Rice growers' co-operatives treat small, wet fields that a tractor can't enter, and a man with a knapsack sprayer walks in his own spray. They need a battery-driven spraying multicopter that a crew of two can carry from a farm truck, fill, fly and pack away at the field's edge. People, posts and banks are close, so the propellers must be guarded at their sides all round. Packs are changed, liquid is poured in and the machine is packed without tools. A stop control on the machine must cut the drives before anyone reaches in.

It works in light rain and in its own spray, at 0 to 40 °C, and is rinsed with a hose. Crews already charge six-cell lithium packs of 22.2 V and 16 Ah, 76 x 190 x 65 mm; two make a set.

| Target | Value |
|---|---|
| Yearly volume | 100 |
| Payload | 10 kg |
| Liquid per fill | at least 8.5 L |
| Mass with batteries, tank empty | at most 20 kg |
| Full thrust | at least 1.7 times take-off weight |
| Supply; power in loaded hover | 44.4 V; at most 3,200 W |
| Flight at full load, using 80% of a set | at least 8 min |
| Spray | at least 2 L/min, 3.5 m wide with nozzles 1 m above the crop |
| Width in flight | at most 1.9 m, for field tracks |
| Packed for the truck | at most 1.5 x 1.5 m, 1.2 m high |
| Push on a guard | 50 N without reaching a propeller |
| Hard landing | twice the full weight, half of it on one foot |
| Works cost without batteries | at most 6,000 euro; tooling at most 40,000 euro |

The designer's answer:

**Lift inside 1.9 m**

I start with weight. A dry mass of 15.8 kg is my budget, and the payload adds 10 kg. If the parts come out heavier, as they tend to, I may have to lift 29 kg, so I size for that.

Hover power falls as the propellers' area grows, and the width limit and the guards decide how much area I get. Six guarded rotors in a 1.9 m square leave rings of about 650 mm and propellers of about 520 mm, 1.27 m² in all. Four 710 mm propellers give 1.58 m² in a narrower machine, with two fewer motors, controllers and arms to pay for. Six could limp home on five; four can't. I take four, which leaves that risk open. A dead motor then means a crash, so the flight controller keeps the machine below 4 m and 5 m/s, and cuts the other three motors within 0.3 s. Until then they could push an empty machine with 2.2 g and add 6.4 m/s, and it would come down within 20 m. With a few metres for the satellite fix, the fence is set 25 m from people before the first flight; at a small field they must step back for that, and the co-operatives must be asked whether they can. The cut-off is to be timed on a tether.

Each propeller lifts 6.8 kgf at 2,700 rpm for 2.5 N·m, and 13.7 kgf at 3,850 rpm for 5 N·m. The motor is a frameless outrunner of 100 rpm/V, rated for 3.4 N·m and 5 N·m peak. At 3,850 rpm it generates 38.5 V, which leaves 5.9 V of the supply to drive current. That fits without a reducer. Two 6901 bearings carry the shaft; the lower one takes the thrust, and a wave spring loads the upper one.

**Hoops that still fold**

With guards the machine is 1.69 m wide, too much for the truck, so the arms must fold. One bumper round all four rotors would have to come apart first. I give each rotor its own hoop of 16 x 0.8 mm aluminium tube, 824 mm across its centreline, and join neighbours with four captive thumb screws.

Neighbouring hoops lie only 8.5 mm apart, so the arms can't swing sideways. They fold upward, 80 degrees. That settles where the motors go. Hung under the arms, a folded hoop stands about 448 mm from the machine's axis and reaches 420 mm to each side, so it passes its neighbour. With the motors on top it would stand at about 327 mm and the hoops would collide.

A hoop's inner arc passes under the body. A notch in each leg socket steadies it, and a hook on the arm closes the notch from below.

A lower ring of 10 x 0.8 mm tube hangs 24 mm under each hoop, in four clamps, against a hand from the side. Each clamp is two printed halves that an M3 screw draws together between the tubes, so neither tube is drilled for it. Their play of 0.3 mm suits the hoop but is too loose to grip the thinner ring, so the outer half is glued to the ring. With the screws out, the ring and its outer halves come off together. It is 794 mm across its centreline. As wide as the hoop, it would reach 182 mm from the fold and strike the leg, which begins at 178 mm; so it reaches 169 mm.

The arm is a 30 x 20 x 1.2 mm tube of 6061-T6. Full thrust is 135 N at 257 mm from the fold, or 34.7 N·m. A 10 mm steel lock pin, held at both sides 115 mm inboard of the fold, takes this as 302 N. It is weakest at the 6 mm waist that frees the arm, where 151 N x 14 mm on 21 mm³ gives 100 MPa. The tube's weakest section is at the slot where the wires enter: 302 N x 73 mm is 22 N·m, on about 420 mm³, so 52 MPa against a yield of some 240 MPa.

Pressing the pin's button lets the arm down, and when the button is released a spring pushes the pin home. Until the button is pressed, the arm rests on the pin and stands visibly cocked up, so nobody takes an unlocked arm for a locked one.

**Body, legs and tank**

Two 2 mm plates, 48 mm apart, hold the arms' roots between them. The packs ride above and the tank hangs close below, near the centre, so the balance hardly shifts as it empties. The filler sits on a snout 222 mm forward of the middle, clear of the body, so liquid is poured in without opening the lid over the electronics.

In the hard landing one foot takes 29 kg x 9.81 x 2 / 2 = 284 N. The leg leaves its socket 342 mm inboard, so it bends with 97 N·m. A 20 x 1.5 mm tube has 375 mm³, which gives 259 MPa. That is over the yield of 6061-T6, so the legs are 7075-T6.

**Spray**

Four flat-fan nozzles of size 015 pass about 0.59 L/min each at 3 bar. A bought diaphragm pump gives 5 L/min and bypasses at 3.5 bar. A 110 degree fan covers 2.86 m from 1 m up. Two nozzles 336 mm apart would reach 3.2 m, which is short of the target. I add a boom at each side, which puts the outer pair 1.25 m apart and makes it 4.1 m. Hoses are 12 mm on the suction side and 8 mm after the pump, in push-in fittings.

**Current and cables**

Two packs in series give 44.4 V through a 150 A fuse. The distribution board feeds four 80 A controllers, whose fins hang through the belly into the air. Three phase wires and a lamp pair run inside each arm, with a slack loop at the fold. The battery leads lie at the tail, and the compass stands on a mast in the lid's dome, away from them. The stop button opens the protection switches of both packs. The tank's three cables unplug under the belly.

**Making a hundred a year**

The tooling limit rules out injection moulds for the shells and lid. They are vacuum-formed from ASA, which asks for draft, round edges and trimmed openings. The tank is rotationally moulded HDPE with spin-welded fittings. Plates and cheeks are laser-cut; knuckles, sockets and hoop clips are milled; small brackets are printed in PA12 powder, which needs no tool. Only the blades, 1,200 a year and needing to match, justify injection moulds, one for each hand.

**Assembly and service**

The lower shell, posts, controllers and board go onto the bottom plate. Each arm is finished on the bench with its motor and root, then set in from above. The top plate closes the hub, and long tie bolts clamp plates, roots and leg sockets together. Upper shell, hoops with their lower rings, battery tray, legs, tank and spray bar follow, and the propellers go on last. In the field, one thumb screw frees the lid. With the packs out, the tray lifts out once its eight screws, its signal leads and the four battery lugs, reached through a window, are undone.

**Check against the brief**

- Payload: met for lift at 10 kg. The tank holds 9.8 L, over the 8.5 L asked, so the fill target is met.
- Mass: not shown yet. My tally of the parts is about 18.8 kg, over my own budget of 15.8 kg and only 6% under 20 kg; the coming changes must be added and the machine weighed. Two carriers would take 9.4 kg each, but where they grip it must be worked out. The lower rings take 0.7 kg of the tally. The limit leaves 1.2 kg for all the coming changes.
- Thrust: met at 44.4 V, 4 x 13.7 / 28.8 = 1.90 against 1.7; on a nearly empty set it is to be tested. Larger propellers of the same shape would need more than the motor's 5 N·m for that thrust, so their blades must be flatter. Full throttle draws about 220 A, which the 150 A fuse bears only for a short time, so the flight controller must limit it by the fuse's time curve.
- Supply and hover power: two packs give the 44.4 V. 3,200 W lifts 27.2 kg. At the budgeted mass the target is met with about 3.0 kW; at the tallied mass it is missed, at about 3.5 kW. Larger propellers must cure that, as 0.2 m of width is free; their size must be worked out, with the guards' added mass. The arms must then fold further out, or the larger hoops would collide on the way up.
- Flight time: met with warm packs, 0.8 x 710 Wh / 3.49 kW = 9.8 min at the higher mass, against 8 min. At 0 °C packs give less, so that must be measured.
- Spray: flow met, 2.4 L/min against 2. The fans span 4.1 m against 3.5 m, but evenness in the downwash is to be tested.
- Width: met, 1.69 m of 1.9 m.
- Packed size: met, 1.27 m over the boom nozzles, 1.24 m over the hoops and about 1.06 m high, within 1.5 m and 1.2 m. Larger hoops and a stop button at an arm's end add to this, so the height must be checked again.
- Guard: to be tested. For a ring pressed across its diameter, 0.149 x F x R³ / EI gives 7 mm at 50 N for the hoop, and the gap to the blades is 49 mm. For the lower ring it gives 27 mm, without the hoop's help, of the 34 mm left at its clamps. The hoop's axis lies 10 mm above the blades' plane, so alone it would stop posts and bodies, not a hand from below. The lower ring's axis lies 14 mm under that plane and stops a hand from the side, but the 15 mm between the two tubes can still let a finger in. The blade tips turn only 65 mm in from the hoop's outside, so a net or strip must close that gap. From straight below the blades stay open, so the drives must be cut before anyone reaches under.
- Landing: the leg holds, at 259 MPa against a yield of some 500 MPa. Sockets and plate are to be drop-tested.
- Rain, rinsing and 0 to 40 °C: to be tested. Pump, marker lamps and cable connectors are IP67 and the speed controllers are potted, but the motors' windings are open, and the arms' slots and the two deck slots that hold the lid's tail lie outside its gasket. Rinse water will enter there, so the distribution board is coated with silicone on both sides after soldering, with its screw terminals masked. The motors need varnished windings and sealed bearings.
- Work without tools: met for packs, filling and folding. The two arms that carry the knobs must fold first and come down last.
- Stop control: missed. The button in the right wall cuts both packs, but it lies between two propellers, so the transmitter's arming switch must stop them before a hand reaches for it. The button must move to an arm's outer end, beyond the hoop and facing up so that a bump can't press it, with its leads across the fold. The other wires already fill the arm's slot there, so the leads' way and the button's bracket must be worked out.
- Works cost and tooling: not costed; both must be worked out against 6,000 and 40,000 euro. Formed shells, printed brackets and four rotors serve both.

There are also some tight places. The tray has a web of only 2 mm between the lug window and the strap slots. A folding hoop passes a leg collar by an estimated 1.5 mm, which tolerances can use up, so the new fold must widen it. Hover current may disturb the compass by about 8 µT, a sixth of the earth's field; it must be corrected for current, or the compass moved. The neck of the moulded blade is the part I trust least: lift alone would bend it to 80 MPa or more before the centrifugal pull relieves it, so it needs a spin test before the first flight. It must also be 1.4 times as thick, which halves that stress. A folded blade has hardly any room for that under the hub, so the hub's pins and the blades' stops must be worked out anew, together with the larger propellers.

Five changes aren't in the model that follows yet: the larger propellers with their hoops and fold, the thicker blade necks, the net or strip between the guard tubes, the motors' varnished windings and sealed bearings, and the stop button at an arm's end. They must be in it before I release it for building.

design.py (build123d, millimetres) builds the pieces and their assembly, and ends with product, the parts list, where each made piece names the folder of its shop programs. Its other words: bodies: what moves as one, the first standing still; joins: how the copies of a body hold; joints: a tree, each at 0 in the pose drawn; stops: copies that meet at the end of a range; springs: their two ends; cables: drawn only; order: each copy with the way it comes from, and how far; show: about six seconds of the product at work; carries: the load of its use; yearly: how many are made in a year; spec: the ratings, loads, sizes and flows of such a product; drives: what moves each axis; tools: tool points with their payload; balances: it walks, flies, swims or balances. Part 1 of 4:

FILE: design.py
"""Hoop-guarded four-rotor paddy sprayer. The nose is +y; the red lamps and the spray bar are at the tail."""
import functools
import math

from build123d import *


# Layout. R is measured from the craft's axis along an arm, Z from the floor.
ARM_ANGLES = (-45, 45, 135, 225)  # tail right, nose right, nose left, tail left
ROTOR_R, PIVOT_R, LOCK_R, ARM_Z = 600, 343, 228, 396
FOLD = 80  # upward, as far as neighbouring hoops allow
CLEAR = {3: 3.4, 4: 4.5, 5: 5.5, 6: 6.6}  # ISO 273 medium
PITCH = {3: 0.5, 4: 0.7, 5: 0.8, 6: 1.0}
TAP_DRILL = {3: 2.5, 4: 3.3, 5: 4.2, 6: 5.0}
CLINCH_HOLE = {3: 4.2, 4: 5.4}  # self-clinching nuts and standoffs
LEAD_IN, CORNER, DEEP_CORNER = 0.5, 3.5, 6.5  # chamfer at mouths and ends; inside radii of milled pieces

# Body shells
SHELL_WALL, SHELL_EDGE = 2, 6
SEAM, RIM_LAND, SHEET_PLAY, GLUE_GAP = 0.4, 0.8, 0.1, 0.3  # room for the trimmed edges and the free side of a formed sheet
CREASE_Z, DECK_Z, BELLY_Z = 404, 420, 358
WAIST, WAIST_RADIUS, WAIST_ANGLE = 176, 310, 35
UPPER_DRAFT, LOWER_DRAFT = 45, 10
TIP_R, TOOL_R, TOOL_DEPTH = 353, 372, 14
RIDGE_FOOT_R, RIDGE_R, RIDGE_Z, RIDGE_SLOPE = 198, 226, 433, 10
BELLY_R, BELLY_SLOPE = 210, 10
SLOT_R, SLOT_W, MOUTH_R, MOUTH_W, SLOT_CORNER = 222, 35, 322, 42, 6.5
BELLY_SLOT_R = 141
HATCH = (128, 120, 153)  # half width, half length, distance of the corners
VENT = (90, 32)  # lets the fins of each speed controller out into the open air
HANGER_HOLE, BELLY_HOLE, VENT_CORNER = 19, 16, 6.5
PIVOT_HOLE, LOCK_HOLE, STATUS_HOLE, STATUS_Z, STATUS_SIZE = 10.8, 12.5, 10.2, 384, 30
STOP_TURN, STOP_D, STOP_HOLE, STOP_BEZEL, STOP_DEPTH, STOP_HEAD, STOP_STROKE = 5, 16, 16.5, (20, 3), 24, (29, 9), 4  # in the right wall, so many degrees toward the tail
CAP_D, CAP_FACE = 24, 33
ANTENNA_AT, PEDESTAL_Z, PEDESTAL_D, PEDESTAL_FOOT, PEDESTAL_H, ANTENNA_HOLE = (-175, 85), 425, 38, 14, 18, 5

# Lid
LID_BASE, LID_TOP, LID_CORNER_ANGLE = (149, 140, 177), (110, 100, 127), 37.5
LID_H, LID_EDGE = 91, 8
DOME_Y, DOME_D, DOME_H, DOME_DRAFT, DOME_EDGE, DOME_ROOT = 40, 80, 28, 10, 10, 3
LID_BAR_Y, LID_BAR_L, LID_BAR_H = -155, 96, 16
TONGUE_X, TONGUE_Y, TONGUE, TONGUE_SLOT, LID_SLANT = 20, -146, (16, 4, 6.5), (21, 6, 2), 30  # the lid draws off up this slant
LID_OFF, LID_SCREW_Z, BAR_SCREW_X, CATCH_SCREW_X = 160, 8, 36, 16
CATCH_Y, CATCH_W, CATCH_T, PILOT = 149, 44, 4, 2.4
GASKET_T, GASKET_SQUEEZED, LID_GASKET_W = 3, 2, 7  # closed-cell foam under the lid and the filler cap

# Hub
PLATE_T, PLATE_HALF, PLATE_LUG, PLATE_CORNER = 2, 144, 25, 6
FLOOR_Z, TRAY_Z = 362, 410  # faces of the two plates that look at each other
POSTS = ((-50, -128), (50, -128), (-50, 128), (50, 128), (-137, 0), (137, 0), (0, CATCH_Y))
POST_D, POST_SPIGOT, POST_THREAD, POST_HOLE = 10, 7, 12, 7.2
OPENING = (112, 104, 113, 170)  # in the top plate: half width, reach to the nose and to the tail, x + y of its corners
TRAY_HALF, TRAY_EAR, TRAY_SCREW_AT = (106, 100, 76), 6, ((120, 50), (68, 112))
ROOT_IN, ROOT_OUT, ROOT_W, ROOT_COLUMN, ROOT_BEAM, LIP_R = 150, 204, 34.6, 12, 12, 220
TIE_R, TIE_S, ROOT_WINDOW = 156, 10, (182.5, 21, 26, 5.5)
CHEEK_T, CHEEK_END, CHEEK_SINK, CHEEK_TAB = 3, 13, 5, (165, 190)
CHEEK_BOLTS = ((167, 368), (167, 404), (198, 404))
PIN_D, PIN_PLAY, PIN_THREAD, PIN_SHORT = 8, 0.04, 11, 0.4
LOCK_D, LOCK_WAIST, LOCK_STROKE, LOCK_TIP = 10, (6, 3.5, 11.5), 7.5, 24  # the waist: diameter, and where it begins and ends, from the arm's middle
BUTTON_D, BUTTON_FACE, BUTTON_HOLLOW = 12, 60, (8, 32)
LOCK_SPRING, LOCK_WIRE, LOCK_COILS, LOCK_FREE = (12, 10.4, 26), 0.8, 6, 44  # outside, bore, fitted length; 8 N at rest and 11 N pressed
E_CLIP, E_GROOVE = (14, 7, 0.9), 1.1  # DIN 6799 7
FOLD_WASHER, PIVOT_BUSH, CONE_WASHER = (20, 8.2, 0.5), (10, 4.2, 10), (9, 4.3, 1)  # outside, bore, length; the last is DIN 6796
LOOM_AT, LOOM_HOLE, LOOM_BEND, LOOM_TURN_R = (262, 409), 12, 11, 237  # where the wires cross a cheek, and their slack loop
HANGERS = [(x, y) for y in (-60, 60) for x in (-74, 74)]
BULKHEADS, BULKHEAD_HOLE, STUB_AT, STUB_HOLE = ((-29, -135), (-27, 135), (27, 135)), 8.2, (-11, -135), 6.4  # M8 connectors of pump, level sensor and range finder
BULKHEAD, BULKHEAD_NUT, CABLE_PLUG = (8, 13, 8), (13, 4), (10, 24)  # IEC 61076-2-104: thread, its length, height inside; ISO 4035 M8 x 1
ESC_AT, ESC, ESC_EAR, ESC_FINS, FIN_COUNT, FIN_T = 107, (35, 72, 12), 40, (26, 62, 15), 7, 1.4
BOARD, BOARD_T, BOARD_HOLES, STANDOFF_H = (120, 144), 2, (104, 128), 10
ESC_PADS, HEADER_INSET, LAMP_HEADER_S = ((50, -36), (50, -50)), 8, 39  # on the edge of the board that faces each speed controller
CONTROL_HEADERS, PUMP_HEADER, SENSOR_HEADERS = ((-27, 40), (-11, 40), (7, 40), (23, 40)), (-39, -38), ((-24, 64), (24, 64))
STOP_HEADER, ENABLE_HEADERS = (52, -18), ((39, -41), (39, -52))
MAIN_Y, FUSE_Y, FUSE_HOLES, FUSE, FUSE_TAB = -62, -42, 30, (18, 14, 8), (41, 10, 0.8)  # ISO 8820-5 SF30
TERMINAL, TERMINAL_HOLE, TERMINAL_WINDOW, LUG, LUG_BARREL, LUG_SPLAY = (10, 10, 7), 8, (40, 30, 5), (10, 19, 1.2), 7.5, 40
BATTERY, BATTERY_X, STRAP_Y, STRAP_W, STRAP_T = (76, 190, 65), 62, 45, 20, 1.2  # 6S 16 Ah pack
LEAD_CAP, LEAD_CAP_Z = (20, 17, 14), 46.5  # on the pack's tail end
PACK_STOP, PACK_PLAY, PEG_D, PEG_X = (24, 10, 14), 0.5, 4, 8
SOCKET_AT, SOCKET_BODY, SOCKET_Z, SOCKET_EAR, SOCKET_PINS, PLUG_H, PLUG_DEPTH = (23, -105), (28, 14), (-10, 8), 18, 11, 24, 10
CONTROLLER, RECEIVER, RECEIVER_Y, HARNESS_Y, SATELLITE, SATELLITE_KEY = (34, 56, 18), (36, 18, 12), 108, 46, (42, 18), (6, 14)
MAST_H, MAST_W, MAST_WALL, MAST_KNEE, MAST_SCREWS, MAST_BAR, MAST_RIM = 92, 44, 2.5, 24, ((0, -33), (0, 63)), (8, 10), 3

# Arms
ARM_W, ARM_H, ARM_WALL, ARM_IN, ARM_OUT = 30, 20, 1.2, 242, 980
SHOULDER, KNUCKLE_L, KNUCKLE_W, KNUCKLE_H, KNUCKLE_BOLT_R = 17, 32, 41, 28, 376
TAIL_L, KNUCKLE_EYE = 38, 20
LOCK_IN, LOCK_W, SPIGOT_L, SPIGOT_PLAY, POST_PLAY, SADDLE_PLAY, LOCK_SCREW_R = 210, 34.2, 20, 0.3, 0.5, 0.2, 253
LOCK_TONGUE, LOCK_DEEP, LOCK_FLANGE, LOCK_SEAT, LOCK_GATE, GATE_FLARE = 6, 13, 5, 10.5, 7, 1.5
WIRE_SLOT_R, WIRE_SLOT = 285, (32, 18, 5)
LAMP_R, LAMP, LAMP_BOLT_R, LAMP_STEM, LAMP_TAB, LAMP_LENS = 804, (72, 16, 5), 850, 6, 2, (44, 8, 1.5)
POST_BOLT_R, POST_SPIGOT_L, POST_T, POST_KNEE, CLAMP_W, CLAMP_D, CLAMP_SCREW_S, CLAMP_GAP = 968, 26, 20, 997, 38, 24, 10, 0.4
POST_DISH = (10, 22, 1.5)  # in the top of the post

# Hoops
HOOP_R, HOOP_D, HOOP_WALL, HOOP_Z, HOOP_GAP = 412, 16, 0.8, 335, 0.01  # the gap at the butt is in degrees
LOW_R, LOW_D, LOW_DROP, LOW_AT = 397, 10, 24, (-150, -60, 60, 150)  # the lower ring, and the angles at which it hangs from the hoop
RING_CLAMP_W, RING_CLAMP_T, RING_JAW, RING_LIPS = 14, 10, 3, (6, 4)  # the lips reach so far past the middles of hoop and ring
LINK_AT, CLIP_W, CLIP_D, CLIP_BORE, CLIP_JAW, CLIP_EAR, CLIP_SLIT, CLIP_SCREW = 535, 14, 21, 16.3, 5, 4, 1.5, 14
KNOB_D, KNOB_H, KNOB_GRIP = 17, 11, 4.5  # captive thumb screws; the last is the length of thread that holds
FERRULE, FERRULE_SHANK, FERRULE_GRIP = (10, 5, 7), (7, 3.8), 0.04  # outside, bore, height; what is pressed in, and how tight
STAY_T, STAY_W, STAY_FOOT, STAY_TOE, STAY_LIP = 6, 5, 10, 8, (4, 2)  # a lip at each end of the lock block: length, height
STAY_GAP, STAY_PLAY, STAY_SCREW_R, STAY_THREAD = 2, 0.15, (221, 238), 7  # the gap is to the leg socket, the play at each lip and under the hoop

# Motors: depths are below the arm's underside.
MOTOR_D, MOTOR_BOSS_D, MOTOR_BOSS_H, MOTOR_DISC_D, MOTOR_DISC_T = 90, 56, 12, 88, 3
MOTOR_SCREWS, MOTOR_THREAD, SLEEVE_D, SLEEVE_BORE = (28, 18), 11.2, 6, 4.2
VENT_COUNT, VENT_R, VENT_SLOT = 8, 35, (20, 9)
LEAD_X, LEAD_HOLE, ARM_LEAD_HOLE, LEAD_SLEEVE_L, SLEEVE_HOLE = -22.5, 8.5, 10.5, 17, 6.1
STATOR_D, STATOR_BORE, STATOR_TOP, STATOR_H, SLOTS, POLES, STATOR_SEAT = 81, 32, 22, 18, 36, 42, 36
BEARING, UPPER_BEARING, LOWER_BEARING, BEARING_STEP = (12, 24, 6), 12, 42, 21  # 6901
SPACER_BORE, SHAFT_CAP_BORE = 12.2, 5.2
SEAT_GRIP, SEAT_PLAY, JOURNAL_GRIP = 0.01, 0.02, 0.006  # ISO 286 M7 for the lower bearing, G7 for the upper one, and k5
PRELOAD_SPRING = (23.8, 20, 1.5)  # under the upper bearing's outer ring: outside, bore, fitted length
INNER_RING_D, SHAFT_COLLAR, SHAFT_CAP_D, SHAFT_CAP_T, SHAFT_THREAD = 15.8, 15, 15, 2, 10
CAN_TOP, CAN_END, CAN_BORE, BELL_FLOOR, BELL_END, BELL_RIM, BELL_HUB_D = 17, 44, 86, 44.5, 50.5, 41.5, 48
BELL_VENTS, BELL_VENT_R, BELL_VENT_D = 9, 31, 16

# Propellers: 28 inch, three folding blades; each lifts 6.8 kgf at 2700 rpm and 2.5 N m, and 13.7 kgf at 3850 rpm and 5 N m.
PROP_D, BLADE_R, HUB_T, LOBE_D, HUB_BLEND, HUB_SCREW_R = 710, 36, 6, 22, 50, 15.5
BLADE_PIN, BLADE_ROOT_D, BLADE_ROOT_T, PROP_PLATE_T = 8, 21, 6, 2.5
WASHER, WASHER_T, WAVE_SPRING, WAVE_GAP = (16, 8.4), 1.6, (12, 8.5), 2  # two nylon washers and a wave spring: outside, bore, fitted length
BLADE_ANGLES = (80, 119, 58, 47)  # first blade of each rotor
HANDS = (-1, 1, -1, 1)  # +1 turns anticlockwise seen from above
BLADE_RANGE = (-110, 123)  # lag and lead of an anticlockwise blade
# From the pivot: distance, leading edge, chord, thickness, pitch angle, height of the edges
BLADE_ROWS = ((3, 9.5, 19, 5.6, 0, 4.6), (18, 11, 24, 5.3, 3, 3.2), (36, 13, 35, 4.8, 10, 1.6), (55, 15, 52, 4.4, 17, 1.0),
              (76, 16, 62, 4.2, 21, 0.9), (105, 16, 59, 4.0, 20, 0.9), (145, 15, 52, 3.6, 17.5, 0.9), (195, 14, 44, 3.1, 14.5, 0.9),
              (245, 12, 35, 2.5, 12.5, 0.9), (290, 10, 27, 2.0, 11, 0.9), (PROP_D / 2 - BLADE_R, 8, 21, 1.6, 10, 0.9))

# Landing gear: lengths along a leg are measured up from the floor.
FOOT_R, LEG_ANGLE, LEG_D, LEG_WALL, LEG_FOOT, LEG_TOP, LEG_MOUTH, LEG_BOLT = 523, 40, 20, 1.5, 25, 492, 447, 470
LEG_BORE, SOCKET_W, SOCKET_BOSS, SOCKET_IN, SOCKET_LOW, NOTCH_W, NOTCH_FLARE = 20.1, 34, 26, 146, 326, 17.6, 24
# Foot: distance inward, height, lean, half length, half width
FOOT_ROWS = ((-3, 0, 0, 36, 31), (-2, 6, 3, 34, 30), (17, 19, 20, 21, 20), (38.3, 32.1, 42, 14, 14), (57.5, 48.2, 50, 12, 12))
FOOT_BORE = LEG_D - 1
COLLAR_D, COLLAR_L, LUG_L, LUG_T, LUG_HOLE, LUG_END, COLLAR_SLIT = 23, 28, 14, 10, 22, 29, 2
RAIL_COLLAR, BOOM_COLLAR, BAR_COLLAR = 400, 296, 266
BAR_D, BAR_WALL, BAR_END, PLUG_L, PLUG_HEAD = 16, 1, 8, 14, 1

# Spray system
NOZZLE_X, RING_D, RING_W, RING_FOOT, RING_TOP, TEE_DROP, TEE_HALF, NOZZLE_L = 168, 24, 18, 12, 13, 12, 36, 74
BOOM_D, BOOM_WALL, BOOM_RISE, BOOM_FROM, BOOM_L, BOOM_OFFSET, BOOM_SLEEVE = 10, 1, 3, -2, 384, (-38, 18), (12, 44, 17)
BOOM_NUT, BOOM_CHAMFER = (16, 13, 7), 0.3
BOOM_GROOVE = (9.6, 1.1, 3)  # for the fittings' grip rings: diameter, width, distance from the fitting's mouth
CLIP_ARM_T, EAR_T, ELBOW_REACH, REDUCER_L = 8, 10, 24, 40
KEY_L, KEY_T, KEY_DEPTH, KEY_PLAY, FLAT_WASHER = 14, 5, 3.5, 0.3, (9, 4.3, 0.8)  # ribs astride the lug; ISO 7089
BOOM_NOZZLE_L, HOSE, SUCTION, GRIP = 56, (8, 5), (12, 9), 12  # hoses: outside, bore; depth in a push fitting
TANK_WALL, TANK_EDGE, TANK_HALF_L, TANK_FACE_HALF, TANK_CORNER_Y = 3, 12, 172, 108, 120
TANK_SIDE = ((60, 135), (110, 155), (159, 218), (113, 280))  # half width, height
TANK_FACE_Z, SADDLE_Z, SADDLE_HALF, SADDLE_EDGE = (198, 266), 262, 88, 7
LEDGE, LEDGE_Z = (140, 60, 34), 180
PAD, PAD_X, PAD_Z = (38, 48, 1.5), 80, 230
SNOUT_W, SNOUT_FROM, SNOUT_Z = 86, 150, (205, 210, 275)  # carries the filler out past the body; its floor at root and tip, and its top
BOSS_D, BOSS_FLANGE, BOSS_T, BOSS_L, BOSS_BORE, WELD_PLAY = 16, 22, 4, 17, (7.2, 16), 0.1
TANK_INSERT, INSERT_FLANGE = (8, 14), (14, 1)
PORT_D, PORT_FLANGE, PORT_T, PORT_THREAD, PORT_PITCH = 20, 30, 10, 13.16, 1.337  # G 1/4
OUTLET_Y, SENSOR_Y, RADAR_Y, DRAIN_X, SPLITTER_Z, SPLITTER_LUG = -15, 25, 65, 36, 226, 16
COCK_BORE, COCK_PLUG, COCK_Z, COCK_L, COCK_FACE, COCK_LEVER = 6, 9, 14, 32, 10, (24, 5, 3)
FILLER_Y, FILLER_BORE, FILLER_HOLE, FILLER_D, FILLER_PITCH, FILLER_H, FILLER_FLANGE = 222, 50, 56, 60, 3, 22, 70  # M60 x 3
FILLER_ROOT, FILLER_RECESS, FILLER_MINOR, GASKET_SEAT = FILLER_D - 4, FILLER_D + 1, 56.8, 1  # thread reliefs and gasket seat
FILLER_CAP_D, FILLER_CAP_H, FILLER_CAP_T, RELIEF = 68, 25, 5, 5
BREATHER, BREATHER_BOSS, FLUTES, FLUTE_D, FLUTE_DEPTH, FLUTE_L = 6, (16, 7), 12, 12, 1.5, 14
HANGER_COLLAR, HANGER_THREAD, STUD_L, TOMMY_AT, TOMMY_D = (18, 4), 11, 20, 22, 3
HANGER_D, PUMP_PLATE_T = 10, 2
PUMP, PUMP_Y, PUMP_AXIS, PUMP_PORT, PUMP_GLAND = (76, 123, 52), -55, 28, 40, (8, 3)
PUMP_FEET = [(x, y) for y in (-42, -2) for x in (-31, 31)]

# Sizes that follow
ARM_LOW = ARM_Z - ARM_H / 2
CHEEK_S = ROOT_W / 2 + CHEEK_T
SPIGOT_W, SPIGOT_H = ARM_W - 2 * ARM_WALL - SPIGOT_PLAY, ARM_H - 2 * ARM_WALL - SPIGOT_PLAY
MOTOR_TO_HUB = BELL_END + HUB_T
BLADE_DROP = MOTOR_TO_HUB + WASHER_T + BLADE_ROOT_T / 2
BLADE_STACK = BLADE_ROOT_T + 2 * WASHER_T + WAVE_GAP
TAIL_W = ROOT_W - 2 * FOLD_WASHER[2]
LINK_REACH = math.hypot(ROTOR_R / math.sqrt(2), LINK_AT - ROTOR_R / math.sqrt(2)) - HOOP_R
CLIP_REACH = LINK_REACH + CLIP_W / 2
LINK_ANGLE = 135 - math.degrees(math.atan2(LINK_AT - ROTOR_R / math.sqrt(2), ROTOR_R / math.sqrt(2)))
BOSS_SEAT = BOSS_T + INSERT_FLANGE[1]
PUMP_Z = SADDLE_Z + BOSS_SEAT + PUMP_PLATE_T
HANGER_L = FLOOR_Z - PLATE_T - PUMP_Z
BOARD_Z = FLOOR_Z - PLATE_T + STANDOFF_H
TANK_LOW = TANK_SIDE[0][1]
LOCK_CLIPS = (-CHEEK_S - E_CLIP[2], LOCK_STROKE - ROOT_W / 2)  # either side of the far cheek, they end the lock pin's stroke
LOCK_GROOVES = (LOCK_CLIPS[0], LOCK_CLIPS[1] + E_CLIP[2] - E_GROOVE)
BUTTON_BACK = CHEEK_S + LOCK_SPRING[2]
LINK_SCREW_L, CATCH_SCREW_L = CLIP_JAW + KNOB_GRIP, CATCH_T + SHELL_WALL + KNOB_GRIP
LID_DRAFT = math.degrees(math.atan2(LID_BASE[1] - LID_TOP[1], LID_H))

UP, DOWN = (Align.CENTER, Align.CENTER, Align.MIN), (Align.CENTER, Align.CENTER, Align.MAX)
CUT, KEEP = Mode.SUBTRACT, Mode.INTERSECT


def sin(degrees):
    return math.sin(math.radians(degrees))


def cos(degrees):
    return math.cos(math.radians(degrees))


def tan(degrees):
    return math.tan(math.radians(degrees))


def turned(x, y, degrees):
    return x * cos(degrees) - y * sin(degrees), x * sin(degrees) + y * cos(degrees)


def outline(corners):
    """A face through corners (x, y) or (x, y, radius)."""
    points, stops = [Vector(c[0], c[1]) for c in corners], []
    for k, corner in enumerate(corners):
        here = points[k]
        back, ahead = (points[k - 1] - here).normalized(), (points[(k + 1) % len(points)] - here).normalized()
        if len(corner) > 2 and corner[2]:
            half = back.get_angle(ahead) / 2
            leg, bulge = corner[2] / tan(half), corner[2] / sin(half) - corner[2]
            stops.append((here + back * leg, here + (back + ahead).normalized() * bulge, here + ahead * leg))
        else:
            stops.append((here,))
    edges = []
    for stop, after in zip(stops, stops[1:] + stops[:1]):
        if len(stop) == 3:
            edges.append(Edge.make_three_point_arc(*stop))
        if (after[0] - stop[-1]).length > 1e-6:
            edges.append(Edge.make_line(stop[-1], after[0]))
    face = Face(Wire(edges))
    return face if face.normal_at().Z > 0 else -face


def mirrored(half):
    """Corners of an outline that is symmetric about x = 0, from its right half."""
    return [*half, *((-c[0], *c[1:]) for c in reversed(half))]


def turned_part(profile):
    """The solid that the (radius, z) profile sweeps about Z."""
    with BuildPart() as body:
        with BuildSketch(Plane.XZ):
            add(outline(profile))
        revolve(axis=Axis.Z)
    return body.part


def tapped(size, depth):
    """A blind tapped hole from z = 0 down, with the drill's run-out."""
    core, end = TAP_DRILL[size] / 2, depth + 2 * PITCH[size]
    return turned_part([(0, 0), (size / 2, 0), (size / 2, -depth), (core, -depth), (core, -end), (0, -end - core * tan(31))])


def lead_in(bore):
    """What a chamfer takes from the mouth of a bore at z = 0 that runs down."""
    return turned_part([(0, 0), (bore / 2 + LEAD_IN, 0), (bore / 2, -LEAD_IN), (0, -LEAD_IN)])


def bush(outside, bore, length):
    with BuildPart() as body:
        Cylinder(outside / 2, length, align=UP)
        Hole(bore / 2)
    return body.part


def facing(origin, way, x=None):
    """The place at origin whose Z points along way."""
    return Plane(origin=origin, z_dir=way, x_dir=x).location if x is not None else Plane(origin=origin, z_dir=way).location


def across(x, y, z, side=1):
    """The place at (x, side * y, z) whose Z points away from the plane y = 0."""
    return facing((x, side * y, z), (0, side, 0), (1, 0, 0))


def creases(body):
    """The edges where two faces meet at an angle."""
    found = []
    for edge in body.edges():
        faces, spot = [f for f in body.faces() if any(edge.is_same(e) for e in f.edges())], edge.position_at(0.5)
        if len(faces) == 2 and faces[0].normal_at(spot).get_angle(faces[1].normal_at(spot)) > 3:
            found.append(edge)
    return found


# ---------------------------------------------------------------- Shells and lid
def waist(z, inset, run=300):
    """The hollow between the two tail arms, at height z."""
    centre, radius = -WAIST - WAIST_RADIUS, WAIST_RADIUS + inset
    x, y = radius * sin(WAIST_ANGLE), centre + radius * cos(WAIST_ANGLE)
    far = (x + run * cos(WAIST_ANGLE), y - run * sin(WAIST_ANGLE))
    with BuildSketch(Plane.XY.offset(z)) as hollow:
        with BuildLine():
            ThreePointArc((-x, y), (0, centre + radius), (x, y))
            Polyline((x, y), far, (-far[0], far[1]), (-x, y))
        make_face()
    return hollow.sketch


def ridge_z(r):
    return RIDGE_Z - (r - RIDGE_R) * tan(RIDGE_SLOPE)


def belly_z(r):
    return BELLY_Z + (r - BELLY_R) * tan(BELLY_SLOPE)


@functools.cache
def shell_body(side, wall=0):
    """The star above (side 1) or below (side -1) the crease, run on past it; with wall, its inside. Z is from the crease."""
    if side > 0:
        crown, draft = [(RIDGE_FOOT_R, DECK_Z, 12), (RIDGE_R, RIDGE_Z, 14), (TOOL_R, ridge_z(TOOL_R))], UPPER_DRAFT
    else:
        crown, draft = [(BELLY_R, BELLY_Z, 60), (TOOL_R, belly_z(TOOL_R))], LOWER_DRAFT
    base, height = -side * (TOOL_DEPTH + SHELL_WALL), 50
    with BuildPart() as body:
        with BuildSketch(Plane.XZ):
            add(outline([(-20, crown[0][1] - CREASE_Z), *((c[0], c[1] - CREASE_Z, *c[2:]) for c in crown), (TOOL_R, base), (-20, base)]))
            if wall:
                offset(amount=-wall, kind=Kind.INTERSECTION)
            Rectangle(TOOL_R + 1, 4 * height, align=(Align.MIN, Align.CENTER), mode=KEEP)
        revolve(axis=Axis.Z)
        hollow = loft([waist(side * h, h * tan(draft) + wall / cos(draft)) for h in (-20, height)], ruled=True, mode=Mode.PRIVATE)
        with PolarLocations(0, 4):
            add(hollow, mode=CUT)
        rims = [e for e in creases(body.part) if side * e.center().Z > 0 and math.hypot(e.center().X, e.center().Y) < TOOL_R - 8]
        fillet(rims, SHELL_EDGE - wall)
    return body.part


def shell_blank(side):
    """A formed shell, trimmed at the crease and at its tips."""
    with BuildPart() as blank:
        add(shell_body(side))
        add(shell_body(side, SHELL_WALL), mode=CUT)
        with Locations((0, 0, side * SEAM / 2)):
            Box(2 * TIP_R, 2 * TIP_R, 100, rotation=(0, 0, 45), align=UP if side > 0 else DOWN, mode=KEEP)
    return blank.part


def octagon(sizes, radius=0):
    x, y, corner = sizes
    side, end = (corner - x * cos(LID_CORNER_ANGLE)) / sin(LID_CORNER_ANGLE), (corner - y * sin(LID_CORNER_ANGLE)) / cos(LID_CORNER_ANGLE)
    return outline(mirrored([(end, -y, radius), (x, -side, radius), (x, side, radius), (end, y, radius)]))


def hatch():
    return octagon(HATCH, 10)


def upper_slot():
    half = [(SLOT_R, SLOT_W / 2, SLOT_CORNER), (MOUTH_R - 10, SLOT_W / 2, SLOT_CORNER), (MOUTH_R, MOUTH_W / 2, SLOT_CORNER), (TOOL_R + 20, MOUTH_W / 2)]
    return outline([*half, *((c[0], -c[1], *c[2:]) for c in reversed(half))])


def lower_slot():
    half = MOUTH_W / 2
    return outline([(BELLY_SLOT_R, half, SLOT_CORNER), (TOOL_R + 20, half), (TOOL_R + 20, -half), (BELLY_SLOT_R, -half, SLOT_CORNER)])


LOCK_SIDES = (-1, 1, -1, 1)  # the lock buttons are reached from the nose and the tail
TAIL_SIDES = (-1, -1, 1, 1)  # the side of each arm that looks toward the tail
STATUS_PLACE = facing((0, -WAIST + (CREASE_Z - STATUS_Z) * tan(LOWER_DRAFT), STATUS_Z - CREASE_Z), (0, -cos(LOWER_DRAFT), -sin(LOWER_DRAFT)), (1, 0, 0))
STOP_PLACE = Rot(0, 0, 90) * Pos(0, -WAIST - WAIST_RADIUS) * Rot(0, 0, STOP_TURN) * Pos(0, WAIST + WAIST_RADIUS) * STATUS_PLACE


def make_upper_shell():
    with BuildPart() as shell:
        add(shell_blank(1))
        with BuildSketch():
            add(hatch())
            with PolarLocations(0, 4):
                add(waist(0, RIM_LAND))
            with PolarLocations(0, 4, 45):
                add(upper_slot())
            with Locations(*POSTS):
                Circle(CLEAR[4] / 2)
            with Locations((-TONGUE_X, TONGUE_Y), (TONGUE_X, TONGUE_Y)):
                RectangleRounded(*TONGUE_SLOT)
            with Locations(ANTENNA_AT):
                Circle(ANTENNA_HOLE / 2)
        extrude(amount=50, mode=CUT)
    return shell.part


def make_lower_shell():
    with BuildPart() as shell:
        add(shell_blank(-1))
        with BuildSketch():
            with PolarLocations(0, 4, 45):
                add(lower_slot())
            with PolarLocations(ESC_AT, 4):
                RectangleRounded(VENT[1], VENT[0], VENT_CORNER)
            with Locations(*POSTS):
                Circle(CLEAR[4] / 2)
            with Locations(*HANGERS):
                Circle(HANGER_HOLE / 2)
            with Locations(*BULKHEADS, STUB_AT):
                Circle(BELLY_HOLE / 2)
        extrude(amount=-60, mode=CUT)
        for angle, side in zip(ARM_ANGLES, LOCK_SIDES):
            with Locations(Rot(0, 0, angle) * across(PIVOT_R, 0, ARM_Z - CREASE_Z)):
                Cylinder(PIVOT_HOLE / 2, 80, mode=CUT)
            with Locations(Rot(0, 0, angle) * across(LOCK_R, 30, ARM_Z - CREASE_Z, side)):
                Cylinder(LOCK_HOLE / 2, 35, align=UP, mode=CUT)
        for place, size in ((STATUS_PLACE, STATUS_HOLE), (STOP_PLACE, STOP_HOLE)):
            with Locations(place):
                Cylinder(size / 2, 12, mode=CUT)
    return shell.part


def make_pivot_cap():
    """A fairing round the pivot screw; its back follows the shell's wall. Z is from the cheek's outer face."""
    tangent = turned(WAIST_RADIUS * sin(WAIST_ANGLE), WAIST_RADIUS * (cos(WAIST_ANGLE) - 1) - WAIST, 45)
    wall = -tangent[1] - (PIVOT_R - tangent[0]) * tan(45 - WAIST_ANGLE) - (CREASE_Z - ARM_Z) * tan(LOWER_DRAFT) / cos(45 - WAIST_ANGLE)
    lean = math.hypot(tan(45 - WAIST_ANGLE), tan(LOWER_DRAFT) / cos(45 - WAIST_ANGLE))
    with BuildPart() as cap:
        Cylinder(CAP_D / 2, CAP_FACE - CHEEK_S, align=UP)
        fillet(cap.edges().sort_by(Axis.Z)[-1], 1)
        split(bisect_by=Plane(origin=(0, 0, wall - CHEEK_S + 0.2), z_dir=(lean, 0, 1)), keep=Keep.TOP)
        Hole(PIVOT_HOLE / 2)
    return cap.part


def make_pedestal():
    with BuildPart() as pedestal:
        Cone(PEDESTAL_FOOT / 2, PEDESTAL_D / 2, PEDESTAL_H - 2, align=UP)
        with Locations((0, 0, PEDESTAL_H)):
            Cylinder(PEDESTAL_D / 2, 2, align=DOWN)
        with Locations((-ANTENNA_AT[0], -ANTENNA_AT[1], CREASE_Z - PEDESTAL_Z + PEDESTAL_H + GLUE_GAP)):
            add(shell_body(1), mode=CUT)
        Hole(ANTENNA_HOLE / 2)
    return pedestal.part


@functools.cache
def lid_body(wall=0):
    """The lid's outside, or with wall its inside, run on below the rim. Z is from the deck."""
    def level(z):
        rates = [(a - b) / LID_H for a, b in zip(LID_BASE, LID_TOP)]
        return Pos(0, 0, z) * octagon([a - z * rate - wall * math.hypot(1, rate) for a, rate in zip(LID_BASE, rates)])

    foot = DOME_D / 2 - wall / cos(DOME_DRAFT) + wall * tan(DOME_DRAFT)
    with BuildPart() as body:
        loft([level(-TOOL_DEPTH), level(LID_H - wall)], ruled=True)
        fillet([e for e in body.edges() if e.center().Z > 0], LID_EDGE - wall)
        with Locations((0, DOME_Y, LID_H - wall)):
            Cone(foot, foot - DOME_H * tan(DOME_DRAFT), DOME_H, align=UP)
        fillet(body.edges().sort_by(Axis.Z)[-1], DOME_EDGE - wall)
        fillet([e for e in body.edges().filter_by(GeomType.CIRCLE) if abs(e.radius - foot) < 0.01], DOME_ROOT + wall)
    return body.part


def lid_wall(x, z, end):
    """The place on the outside of the lid's tail (end -1) or nose wall, Z pointing out."""
    return facing((x, end * (LID_BASE[1] - z * tan(LID_DRAFT)), z), (0, end * cos(LID_DRAFT), sin(LID_DRAFT)), (1, 0, 0))


BAR_SCREWS = [lid_wall(x, LID_SCREW_Z, -1) for x in (-BAR_SCREW_X, BAR_SCREW_X)]
CATCH_SCREWS = [lid_wall(x, LID_SCREW_Z, 1) for x in (-CATCH_SCREW_X, CATCH_SCREW_X)]


def make_lid():
    with BuildPart() as lid:
        add(lid_body())
        add(lid_body(SHELL_WALL), mode=CUT)
        split(bisect_by=Plane.XY.offset(GASKET_SQUEEZED), keep=Keep.TOP)
        with Locations(*BAR_SCREWS, *CATCH_SCREWS):
            Cylinder(CLEAR[3] / 2, 8, mode=CUT)
    return lid.part


def make_lid_gasket():
    """Stuck on the deck. The lid's rim sinks into it, and it stands as a kerb round the hatch."""
    with BuildPart() as gasket:
        with BuildSketch():
            add(octagon(LID_BASE, LID_EDGE))
            add(octagon([size - LID_GASKET_W for size in LID_BASE], LID_EDGE - SHELL_WALL), mode=CUT)
        extrude(amount=GASKET_T)
    return gasket.part


def make_lid_bar():
    """The grip at the lid's tail. Its slanted tongues hook under the deck, so that the lid can't lift while its nose is screwed down."""
    wall, (wide, thick, deep) = -LID_BASE[1] - SHEET_PLAY, TONGUE
    half, middle = thick / 2 / cos(LID_SLANT), TONGUE_Y + SHELL_WALL / 2 * tan(LID_SLANT)
    tip = middle - deep * tan(LID_SLANT)
    with BuildPart() as bar:
        with BuildSketch(Plane.YZ):
            add(outline([(wall, 0), (wall, GASKET_T), (wall + GASKET_T * tan(LID_DRAFT), GASKET_T), (wall + LID_BAR_H * tan(LID_DRAFT), LID_BAR_H),
                         (LID_BAR_Y, LID_BAR_H - 1, 6), (LID_BAR_Y, 0, 5)]))
        extrude(amount=LID_BAR_L / 2, both=True)
        for x in (-TONGUE_X, TONGUE_X):
            with BuildSketch(Plane.YZ.offset(x)):
                add(outline([(middle - half, 0), (tip - half, -deep, 1), (tip + half, -deep, 1), (middle + half, 0)]))
            extrude(amount=wide / 2, both=True)
        with Locations(*BAR_SCREWS):
            Cylinder(PILOT / 2, 9, align=UP, mode=CUT)
    return bar.part


def make_catch():
    rim, top = LID_BASE[1] + SHEET_PLAY - CATCH_Y, 18
    with BuildPart() as catch:
        with BuildSketch(Plane.YZ):
            add(outline([(rim, 0), (9, 0), (9, CATCH_T), (rim + 7, CATCH_T + 3, 2), (rim + 8 - top * tan(LID_DRAFT), top, 2), (rim - top * tan(LID_DRAFT), top),
                         (rim - GASKET_T * tan(LID_DRAFT), GASKET_T), (rim, GASKET_T)]))
        extrude(amount=CATCH_W / 2, both=True)
        with Locations((0, 0, CATCH_T)):
            Box(KNOB_D + 3, 40, top, align=UP, mode=CUT)
        Hole((FERRULE_SHANK[0] + GLUE_GAP) / 2)
        with Locations(*[Pos(0, -CATCH_Y) * p for p in CATCH_SCREWS]):
            Cylinder(PILOT / 2, 12, align=UP, mode=CUT)
    return catch.part


# ---------------------------------------------------------------- Tank
@functools.cache
def tank_body(wall=0):
    """The tank's outside, or with wall its inside. Z is from its bottom."""
    side = [(x, z - TANK_LOW) for x, z in TANK_SIDE]
    low, high, top, saddle = TANK_FACE_Z[0] - TANK_LOW, TANK_FACE_Z[1] - TANK_LOW, side[-1][1], SADDLE_Z - TANK_LOW
    views = ((Plane.XZ, side), (Plane.YZ, [(TANK_CORNER_Y - 5, 0), (TANK_HALF_L, low), (TANK_HALF_L, high), (TANK_CORNER_Y, top)]),
             (Plane.XY, [(TANK_FACE_HALF, -TANK_HALF_L), (side[2][0] + 10, -TANK_CORNER_Y + 10), (side[2][0] + 10, TANK_CORNER_Y - 10), (TANK_FACE_HALF, TANK_HALF_L)]))
    with BuildPart() as body:
        for k, (plane, half) in enumerate(views):
            with BuildSketch(plane):
                add(outline(mirrored(half)))
                offset(amount=-TANK_EDGE, kind=Kind.INTERSECTION)
            extrude(amount=200, both=True, mode=KEEP if k else Mode.ADD)
        offset(amount=TANK_EDGE - wall, kind=Kind.ARC)
        with BuildSketch(Plane.XZ):
            add(outline(mirrored([(SADDLE_HALF + wall * tan(37.5), saddle - wall, SADDLE_EDGE + wall), (SADDLE_HALF + 40 * tan(15) + wall / cos(15), saddle + 40)])))
        extrude(amount=200, both=True, mode=CUT)
        fillet(creases(body.part), SADDLE_EDGE - wall)
        with BuildPart(mode=Mode.PRIVATE) as ledge:
            with Locations((0, -TANK_HALF_L + LEDGE[1] / 2 + 2, LEDGE_Z - TANK_LOW + LEDGE[2] / 2)):
                Box(*(size - 2 * wall for size in LEDGE))
            fillet(ledge.edges(), SADDLE_EDGE - wall)
        add(ledge.part)
        (root, tip, crown), half = (z - TANK_LOW for z in SNOUT_Z), SNOUT_W / 2 - wall
        with BuildPart(mode=Mode.PRIVATE) as snout:
            with BuildSketch(Plane.XY.offset(crown - wall)):
                add(outline(mirrored([(half, SNOUT_FROM + wall, TANK_EDGE - wall), (half, FILLER_Y + half, half)])))
            extrude(amount=-crown)
            split(bisect_by=Plane(origin=(0, TANK_HALF_L, root + wall), z_dir=(0, root - tip, FILLER_Y + SNOUT_W / 2 - TANK_HALF_L)), keep=Keep.TOP)
            fillet(creases(snout.part), SADDLE_EDGE - wall)
        add(snout.part)
        fillet(creases(body.part), TANK_WALL + wall)
    return body.part


# Seats of the spin-welded fittings, Z pointing out of the tank
HANGER_SEATS = [Pos(x, y, SADDLE_Z - TANK_LOW) for x, y in HANGERS]
SPLITTER_SEAT = facing((SPLITTER_LUG, -TANK_HALF_L, SPLITTER_Z - TANK_LOW), (0, -1, 0), (1, 0, 0))
RADAR_SEAT, OUTLET_SEAT, SENSOR_SEAT, DRAIN_SEAT = (facing((x, y, 0), (0, 0, -1), (-1, 0, 0)) for x, y in ((0, RADAR_Y), (0, OUTLET_Y), (0, SENSOR_Y), (DRAIN_X, SENSOR_Y)))
BOSS_SEATS, PORT_SEATS, FILLER_SEAT = [*HANGER_SEATS, SPLITTER_SEAT, RADAR_SEAT], [OUTLET_SEAT, SENSOR_SEAT, DRAIN_SEAT], Pos(0, FILLER_Y, SNOUT_Z[2] - TANK_LOW)


def make_tank():
    with BuildPart() as tank:
        add(tank_body())
        add(tank_body(TANK_WALL), mode=CUT)
        for seats, size in ((BOSS_SEATS, BOSS_D), (PORT_SEATS, PORT_D), ([FILLER_SEAT], FILLER_HOLE)):
            with Locations(*seats):
                Cylinder(size / 2, 12, mode=CUT)
    return tank.part


def make_tank_boss():
    """Blind, so that the tank stays tight; a brass insert cuts its own thread into it."""
    shank, bore, floor = (BOSS_D - WELD_PLAY) / 2, BOSS_BORE[0] / 2, BOSS_T - BOSS_BORE[1]
    return turned_part([(0, floor - bore * tan(31)), (bore, floor), (bore, BOSS_T - LEAD_IN), (bore + LEAD_IN, BOSS_T), (BOSS_FLANGE / 2, BOSS_T), (BOSS_FLANGE / 2, 0),
                        (shank, 0), (shank, 1 - BOSS_L), (shank - 1, -BOSS_L), (0, -BOSS_L)])


def make_tank_port():
    shank = (PORT_D - WELD_PLAY) / 2
    with BuildPart() as port:
        add(turned_part([(0, PORT_T), (PORT_FLANGE / 2 - 2, PORT_T), (PORT_FLANGE / 2, PORT_T - 2), (PORT_FLANGE / 2, 0), (shank, 0),
                         (shank, LEAD_IN - TANK_WALL), (shank - LEAD_IN, -TANK_WALL), (0, -TANK_WALL)]))
        Hole(PORT_THREAD / 2)  # ISO 228 G 1/4
    return port.part


def make_filler_neck():
    shank, root = (FILLER_HOLE - WELD_PLAY) / 2, FILLER_ROOT / 2
    with BuildPart() as neck:
        add(turned_part([(0, FILLER_H), (FILLER_D / 2 - 1, FILLER_H), (FILLER_D / 2, FILLER_H - 1), (FILLER_D / 2, BOSS_T + RELIEF), (root, BOSS_T + RELIEF), (root, BOSS_T),
                         (FILLER_FLANGE / 2, BOSS_T), (FILLER_FLANGE / 2, 0), (shank, 0), (shank, LEAD_IN - TANK_WALL), (shank - LEAD_IN, -TANK_WALL), (0, -TANK_WALL)]))
        Hole(FILLER_BORE / 2)
    return neck.part


def make_filler_cap():
    """Z is from its inner face. Its skirt stops on the neck's flange; the breather screws into its boss."""
    low, bore, boss, top = FILLER_CAP_T - FILLER_CAP_H, FILLER_D / 2, BREATHER_BOSS[0] / 2, FILLER_CAP_T + BREATHER_BOSS[1]
    with BuildPart() as cap:
        add(turned_part([(0, top), (boss, top), (boss, FILLER_CAP_T), (FILLER_CAP_D / 2 - 1.5, FILLER_CAP_T), (FILLER_CAP_D / 2, FILLER_CAP_T - 1.5), (FILLER_CAP_D / 2, low),
                         (bore, low), (bore, -GASKET_SEAT - RELIEF), (FILLER_RECESS / 2, -GASKET_SEAT - RELIEF), (FILLER_RECESS / 2, -GASKET_SEAT),
                         (FILLER_MINOR / 2, -GASKET_SEAT), (FILLER_MINOR / 2, 0), (0, 0)]))
        with Locations((0, 0, FILLER_CAP_T)), PolarLocations((FILLER_CAP_D + FLUTE_D) / 2 - FLUTE_DEPTH, FLUTES, 180 / FLUTES):
            Cylinder(FLUTE_D / 2, FLUTE_L, align=DOWN, mode=CUT)
        Hole(BREATHER / 2)
    return cap.part


def make_cap_gasket():
    return bush(FILLER_MINOR + 1, FILLER_BORE, GASKET_T)


def make_hanger():
    """Z is from the pump plate. The collar spreads the tank's sway into the bottom plate; the cross hole takes a tommy bar."""
    collar, under = HANGER_COLLAR[0] / 2, HANGER_L - HANGER_COLLAR[1]
    with BuildPart() as hanger:
        add(turned_part([(0, 0), (HANGER_D / 2, 0), (HANGER_D / 2, under - 2), (HANGER_D / 2 + 2, under), (collar, under), (collar, HANGER_L), (0, HANGER_L)]))
        with Locations((0, 0, HANGER_L), Rot(180, 0, 0)):
            add(tapped(5, HANGER_THREAD), mode=CUT)
        with Locations((0, 0, HANGER_L - TOMMY_AT)):
            Cylinder(TOMMY_D / 2, HANGER_D, rotation=(90, 0, 0), mode=CUT)
    return hanger.part


def make_pump_plate():
    x, y = HANGERS[-1]
    with BuildPart() as plate:
        with BuildSketch():
            add(outline(mirrored([(38, -104, 6), (x + 8, -y - 6, 6), (x + 8, y + 8, 6)])))
            for side in (1, -1):
                add(outline([(side * 42, -y + 8, 5), (side * (x - 1), -y + 12, 5), (side * (x - 1), y - 8, 5), (side * 42, y - 2, 5)]), mode=CUT)
            add(outline(mirrored([(32, -46, 5), (32, y - 2, 5)])), mode=CUT)
            add(outline(mirrored([(22, -95, 5), (22, -56, 5)])), mode=CUT)
            with Locations(*HANGERS):
                Circle(CLEAR[5] / 2, mode=CUT)
            with Locations(*[(a, b + PUMP_Y) for a, b in PUMP_FEET]):
                Circle(CLINCH_HOLE[4] / 2, mode=CUT)
        extrude(amount=PUMP_PLATE_T)
    return plate.part


# ---------------------------------------------------------------- Hub
def plate_outline():
    """What both hub plates share: four lugs with slots for the cheeks' tabs and holes for the tie bolts."""
    corners = []
    for angle in ARM_ANGLES:
        flank = PLATE_HALF * math.sqrt(2) - PLATE_LUG
        corners += [(*turned(r, s, angle), PLATE_CORNER if r < ROOT_OUT else 2) for r, s in ((flank, -PLATE_LUG), (ROOT_OUT, -PLATE_LUG), (ROOT_OUT, PLATE_LUG), (flank, PLATE_LUG))]
        if angle == 45:
            corners += [(20, PLATE_HALF, 6), (8, CATCH_Y + 7, 6), (-8, CATCH_Y + 7, 6), (-20, PLATE_HALF, 6)]
    with BuildSketch() as plan:
        add(outline(corners))
        with PolarLocations(0, 4, 45):
            with Locations(*[(sum(CHEEK_TAB) / 2, s * (CHEEK_S - CHEEK_T / 2)) for s in (-1, 1)]):
                Rectangle(CHEEK_TAB[1] - CHEEK_TAB[0] + 0.2, CHEEK_T + 0.2, mode=CUT)
            with Locations((TIE_R, -TIE_S), (TIE_R, TIE_S)):
                Circle(CLEAR[5] / 2, mode=CUT)
    return plan.sketch


ESC_SCREWS = [turned(ESC_AT, y, angle - 45) for angle in ARM_ANGLES for y in (-ESC_EAR, ESC_EAR)]
STANDOFFS = [(x * BOARD_HOLES[0] / 2, y * BOARD_HOLES[1] / 2) for y in (-1, 1) for x in (-1, 1)]
SOCKETS = [(side * SOCKET_AT[0], SOCKET_AT[1]) for side in (-1, 1)]
SOCKET_SCREWS = [(x + ear, y) for x, y in SOCKETS for ear in (-SOCKET_EAR, SOCKET_EAR)]
STRAPS = [(x, y) for x in (-BATTERY_X, BATTERY_X) for y in (-STRAP_Y, STRAP_Y)]
TRAY_SCREWS = [(a * x, b * y) for x, y in TRAY_SCREW_AT for b in (-1, 1) for a in (-1, 1)]
PACK_STOPS = [Rot(0, 0, turn) * Pos(x, BATTERY[1] / 2 + PACK_PLAY) for turn in (0, 180) for x in (-BATTERY_X, BATTERY_X)]
STOP_SCREWS, STOP_PEGS = ([tuple((stop * Pos(x, PACK_STOP[1] / 2)).position)[:2] for stop in PACK_STOPS] for x in (0, PEG_X))
TERMINALS = [(side * FUSE_HOLES / 2, y) for y in (MAIN_Y, FUSE_Y) for side in (-1, 1)]  # minus, plus, and the fuse's two ends
HEADER_R = [BOARD[1 - k % 2] / 2 - HEADER_INSET for k in range(4)]


def make_bottom_plate():
    with BuildPart() as plate:
        with BuildSketch():
            add(plate_outline())
            RectangleRounded(120, 108, 16, mode=CUT)
            with PolarLocations(ESC_AT, 4):
                RectangleRounded(ESC_FINS[0] + 2, ESC_FINS[1] + 2, 2, mode=CUT)
            for spots, size in ((POSTS, CLEAR[4]), (HANGERS, CLEAR[5]), (ESC_SCREWS + STANDOFFS, CLINCH_HOLE[3]), (BULKHEADS, BULKHEAD_HOLE), ([STUB_AT], STUB_HOLE)):
                with Locations(*spots):
                    Circle(size / 2, mode=CUT)
        extrude(amount=PLATE_T)
    return plate.part


def make_top_plate():
    """A ring that takes the arms' thrust; the board and the speed controllers are changed through it."""
    x, nose, tail, corner = OPENING
    with BuildPart() as plate:
        with BuildSketch():
            add(plate_outline())
            add(outline(mirrored([(corner - tail, -tail, 15), (x, x - corner, 40), (x, corner - x, 40), (corner - nose, nose, 5)])), mode=CUT)
            for spots, size in ((POSTS, POST_HOLE), (TRAY_SCREWS, CLINCH_HOLE[3])):
                with Locations(*spots):
                    Circle(size / 2, mode=CUT)
        extrude(amount=PLATE_T)
    return plate.part


def make_battery_tray():
    """Carries the packs and the flight electronics. It lifts out through the hatch once its four lugs, reached through its window, are off the board."""
    (x, y, tongue), ((ear_x, ear_y), (_, end_y)) = TRAY_HALF, TRAY_SCREW_AT
    quarter = [(x, ear_y - 8, 3), (ear_x + TRAY_EAR, ear_y - 8, 5), (ear_x + TRAY_EAR, ear_y + 8, 5), (x, ear_y + 8, 3), (x, y, 14), (tongue, y, 3), (tongue, end_y + TRAY_EAR, 5)]
    with BuildPart() as tray:
        with BuildSketch():
            add(outline(mirrored([*((c[0], -c[1], c[2]) for c in reversed(quarter)), *quarter])))
            with GridLocations(2 * BATTERY_X, 2 * STRAP_Y, 2, 2):
                RectangleRounded(64, 80, 10, mode=CUT)
            with Locations(*STRAPS):
                with GridLocations(BATTERY[0] + 2, 0, 2, 1):
                    Rectangle(2, STRAP_W + 2, mode=CUT)
            with Locations(*SOCKETS):
                Rectangle(SOCKET_BODY[0] + 0.4, SOCKET_BODY[1] + 0.4, mode=CUT)
            with Locations((0, (MAIN_Y + FUSE_Y) / 2)):
                RectangleRounded(*TERMINAL_WINDOW, mode=CUT)
            with Locations((0, HARNESS_Y)):
                RectangleRounded(*WIRE_SLOT, mode=CUT)
            for spots, size in (([*TRAY_SCREWS, *STOP_SCREWS, *MAST_SCREWS], CLEAR[3]), (SOCKET_SCREWS, CLINCH_HOLE[3]), (STOP_PEGS, PEG_D + 0.4)):
                with Locations(*spots):
                    Circle(size / 2, mode=CUT)
        extrude(amount=PLATE_T)
    return tray.part


def make_pack_stop():
    """Ends a pack's bay; its face toward the pack is y = 0. A screw holds it and a peg keeps it square."""
    wide, deep, high = PACK_STOP
    with BuildPart() as stop:
        with BuildSketch(Plane.YZ):
            add(outline([(0, 0), (deep, 0), (deep, high, 2), (3, high, 1), (0, high - 5, 2)]))
        extrude(amount=wide / 2, both=True)
        with Locations((0, deep / 2)):
            Cylinder(PILOT / 2, 9, align=UP, mode=CUT)
        with Locations((PEG_X, deep / 2)):
            Cylinder(PEG_D / 2, PLATE_T - 0.2, align=DOWN)
        chamfer(stop.edges().sort_by(Axis.Z)[0], LEAD_IN)
    return stop.part

def make_mast():
    """An A-frame that holds the compass high in the lid's dome, facing the nose. Its sides fend the packs off the flight controller."""
    half, neck, floor = MAST_W / 2, 8, MAST_H - MAST_WALL
    tail, nose = MAST_SCREWS[0][1] - MAST_BAR[0] / 2, MAST_SCREWS[1][1] + MAST_BAR[0] / 2
    with BuildPart() as mast:
        with BuildSketch(Plane.YZ):
            add(outline([(tail, 0), (nose, 0), (nose, MAST_KNEE), (DOME_Y + neck, floor), (DOME_Y - 2 * neck, floor), (tail, MAST_KNEE)]))
            add(outline([(tail + 12, MAST_KNEE, 2), (nose - neck, MAST_KNEE, 3), (DOME_Y - 1, floor - 5, 3)]), mode=CUT)
            add(outline([(tail + 12, 5, 3), (nose - 12, 5, 3), (nose - 12, MAST_KNEE - 7, 3), (tail + 12, MAST_KNEE - 7, 3)]), mode=CUT)
        extrude(amount=half, both=True)
        with BuildSketch(Plane.XZ):
            add(outline(mirrored([(half, 0), (half, MAST_KNEE), (neck, floor)])))
            add(outline(mirrored([(half - MAST_WALL, 0), (half - MAST_WALL, MAST_KNEE), (neck - MAST_WALL, floor)])), mode=CUT)
        extrude(amount=MAST_H, both=True, mode=KEEP)
        with Locations(*MAST_SCREWS):
            Box(MAST_W, *MAST_BAR, align=UP)
            Cylinder(PILOT / 2, MAST_BAR[1], align=UP, mode=CUT)
        with Locations((0, DOME_Y, floor)):
            Cylinder(SATELLITE[0] / 2 + 2, MAST_WALL + MAST_RIM, align=UP)
        with Locations((0, DOME_Y, MAST_H)):
            Cylinder(SATELLITE[0] / 2 + 0.2, MAST_RIM, align=UP, mode=CUT)
        with BuildSketch(Plane.XY.offset(floor)):
            with Locations((0, DOME_Y + SATELLITE[0] / 2)):
                SlotCenterToCenter(SATELLITE[0] - 2 * SATELLITE_KEY[1], SATELLITE_KEY[0] + 0.4, rotation=90)
        extrude(amount=MAST_WALL + MAST_RIM, mode=CUT)
    return mast.part


def make_deck_spacer():
    """Holds the top plate down on a post's shoulder, so that it can't buckle."""
    return bush(POST_D, POST_HOLE, DECK_Z - SHELL_WALL - TRAY_Z - PLATE_T)


def make_hub_post():
    """Stands between the plates and goes on through the top one to carry the deck."""
    shoulder, top = TRAY_Z - FLOOR_Z, DECK_Z - SHELL_WALL - FLOOR_Z
    with BuildPart() as post:
        add(turned_part([(0, 0), (POST_D / 2, 0), (POST_D / 2, shoulder), (POST_SPIGOT / 2, shoulder), (POST_SPIGOT / 2, top - LEAD_IN), (POST_SPIGOT / 2 - LEAD_IN, top), (0, top)]))
        with Locations((0, 0, top), Rot(180, 0, 0)):
            add(tapped(4, POST_THREAD), mode=CUT)
    return post.part


def make_root_block():
    """Spaces the cheeks; the lock block comes up against its lip. The origin is between the tie bolts, on the bottom plate."""
    lip, column, bolt_r, beam = ARM_Z + SPIGOT_H / 2, ROOT_IN + ROOT_COLUMN, CHEEK_BOLTS[0][0] + 6, TRAY_Z - ROOT_BEAM
    side = [(ROOT_IN, FLOOR_Z), (bolt_r, FLOOR_Z), (bolt_r, FLOOR_Z + ROOT_BEAM, 4), (column, FLOOR_Z + ROOT_BEAM, DEEP_CORNER), (column, beam, DEEP_CORNER),
            (ROOT_OUT - 2, beam, 3), (ROOT_OUT + 3, lip, DEEP_CORNER), (LIP_R, lip), (LIP_R, TRAY_Z, 2), (ROOT_IN, TRAY_Z)]
    with BuildPart() as block:
        with BuildSketch(Plane.XZ):
            add(outline([(c[0] - TIE_R, c[1] - FLOOR_Z, *c[2:]) for c in side]))
            with Locations(*[(r - TIE_R, z - FLOOR_Z) for r, z in CHEEK_BOLTS]):
                Circle(CLEAR[4] / 2, mode=CUT)
        extrude(amount=ROOT_W / 2, both=True)
        with Locations((0, -TIE_S), (0, TIE_S)):
            Hole(CLEAR[5] / 2)
        with BuildSketch(Plane.XY.offset(TRAY_Z - FLOOR_Z)):
            with Locations((ROOT_WINDOW[0] - TIE_R, 0)):
                RectangleRounded(*ROOT_WINDOW[1:])
        extrude(amount=-ROOT_BEAM, mode=CUT)
    return block.part


def make_cheek():
    """One wall of an arm's slot, about the pivot. The raised pad stops the folded knuckle."""
    tab = lambda z, way: [(CHEEK_TAB[0], z), (CHEEK_TAB[0], z + way * PLATE_T), (CHEEK_TAB[1], z + way * PLATE_T), (CHEEK_TAB[1], z)]
    pad = [(PIVOT_R + x, ARM_Z + z) for x, z in (turned(SHOULDER, 6, FOLD), turned(SHOULDER, 14, FOLD))]
    side = [(ROOT_IN, FLOOR_Z), *tab(FLOOR_Z, -1), (BELLY_R + 10, FLOOR_Z, 10), (PIVOT_R + CHEEK_END, ARM_Z - CHEEK_END + 2, 10), (PIVOT_R + CHEEK_END, ARM_Z + 10, 8), *pad,
            (MOUTH_R + 3, ridge_z(MOUTH_R + 3) - CHEEK_SINK, 2), (RIDGE_R, RIDGE_Z - CHEEK_SINK, 10), (ROOT_OUT + 2, TRAY_Z, 2), *tab(TRAY_Z, 1)[::-1], (ROOT_IN, TRAY_Z)]
    windows = ([(240, 374, 4), (304, 386, 4), (304, 398, 4), (240, 398, 4)], [(176, 371, 4), (226, 371, 4), (214, 397, 4), (176, 397, 4)],
               [(218, 406, 3), (249, 406, 3), (249, 417, 3), (229, 420.5, 3)])
    shift = lambda corners: [(c[0] - PIVOT_R, c[1] - ARM_Z, *c[2:]) for c in corners]
    with BuildPart() as cheek:
        with BuildSketch():
            add(outline(shift(side)))
            for window in windows:
                add(outline(shift(window)), mode=CUT)
            for spots, size in ((CHEEK_BOLTS, CLEAR[4]), ([(PIVOT_R, ARM_Z)], PIN_D), ([(LOCK_R, ARM_Z)], LOCK_D), ([LOOM_AT], LOOM_HOLE)):
                with Locations(*shift(spots)):
                    Circle(size / 2, mode=CUT)
        extrude(amount=CHEEK_T)
        for x, size in ((0, PIN_D), (LOCK_R - PIVOT_R, LOCK_D)):
            with Locations((x, 0, CHEEK_T), facing((x, 0, 0), (0, 0, -1))):
                add(lead_in(size), mode=CUT)
    return cheek.part


def make_pivot_pin():
    """Ends short of the cheeks' outer faces, so that its screws squeeze cheeks, friction washers and knuckle together."""
    radius, end = (PIN_D - PIN_PLAY) / 2, CHEEK_S - PIN_SHORT
    with BuildPart() as pin:
        Cylinder(radius, 2 * end)
        chamfer(pin.edges().filter_by(GeomType.CIRCLE), LEAD_IN)
        with Locations((0, 0, end), facing((0, 0, -end), (0, 0, -1))):
            add(tapped(4, PIN_THREAD), mode=CUT)
    return pin.part
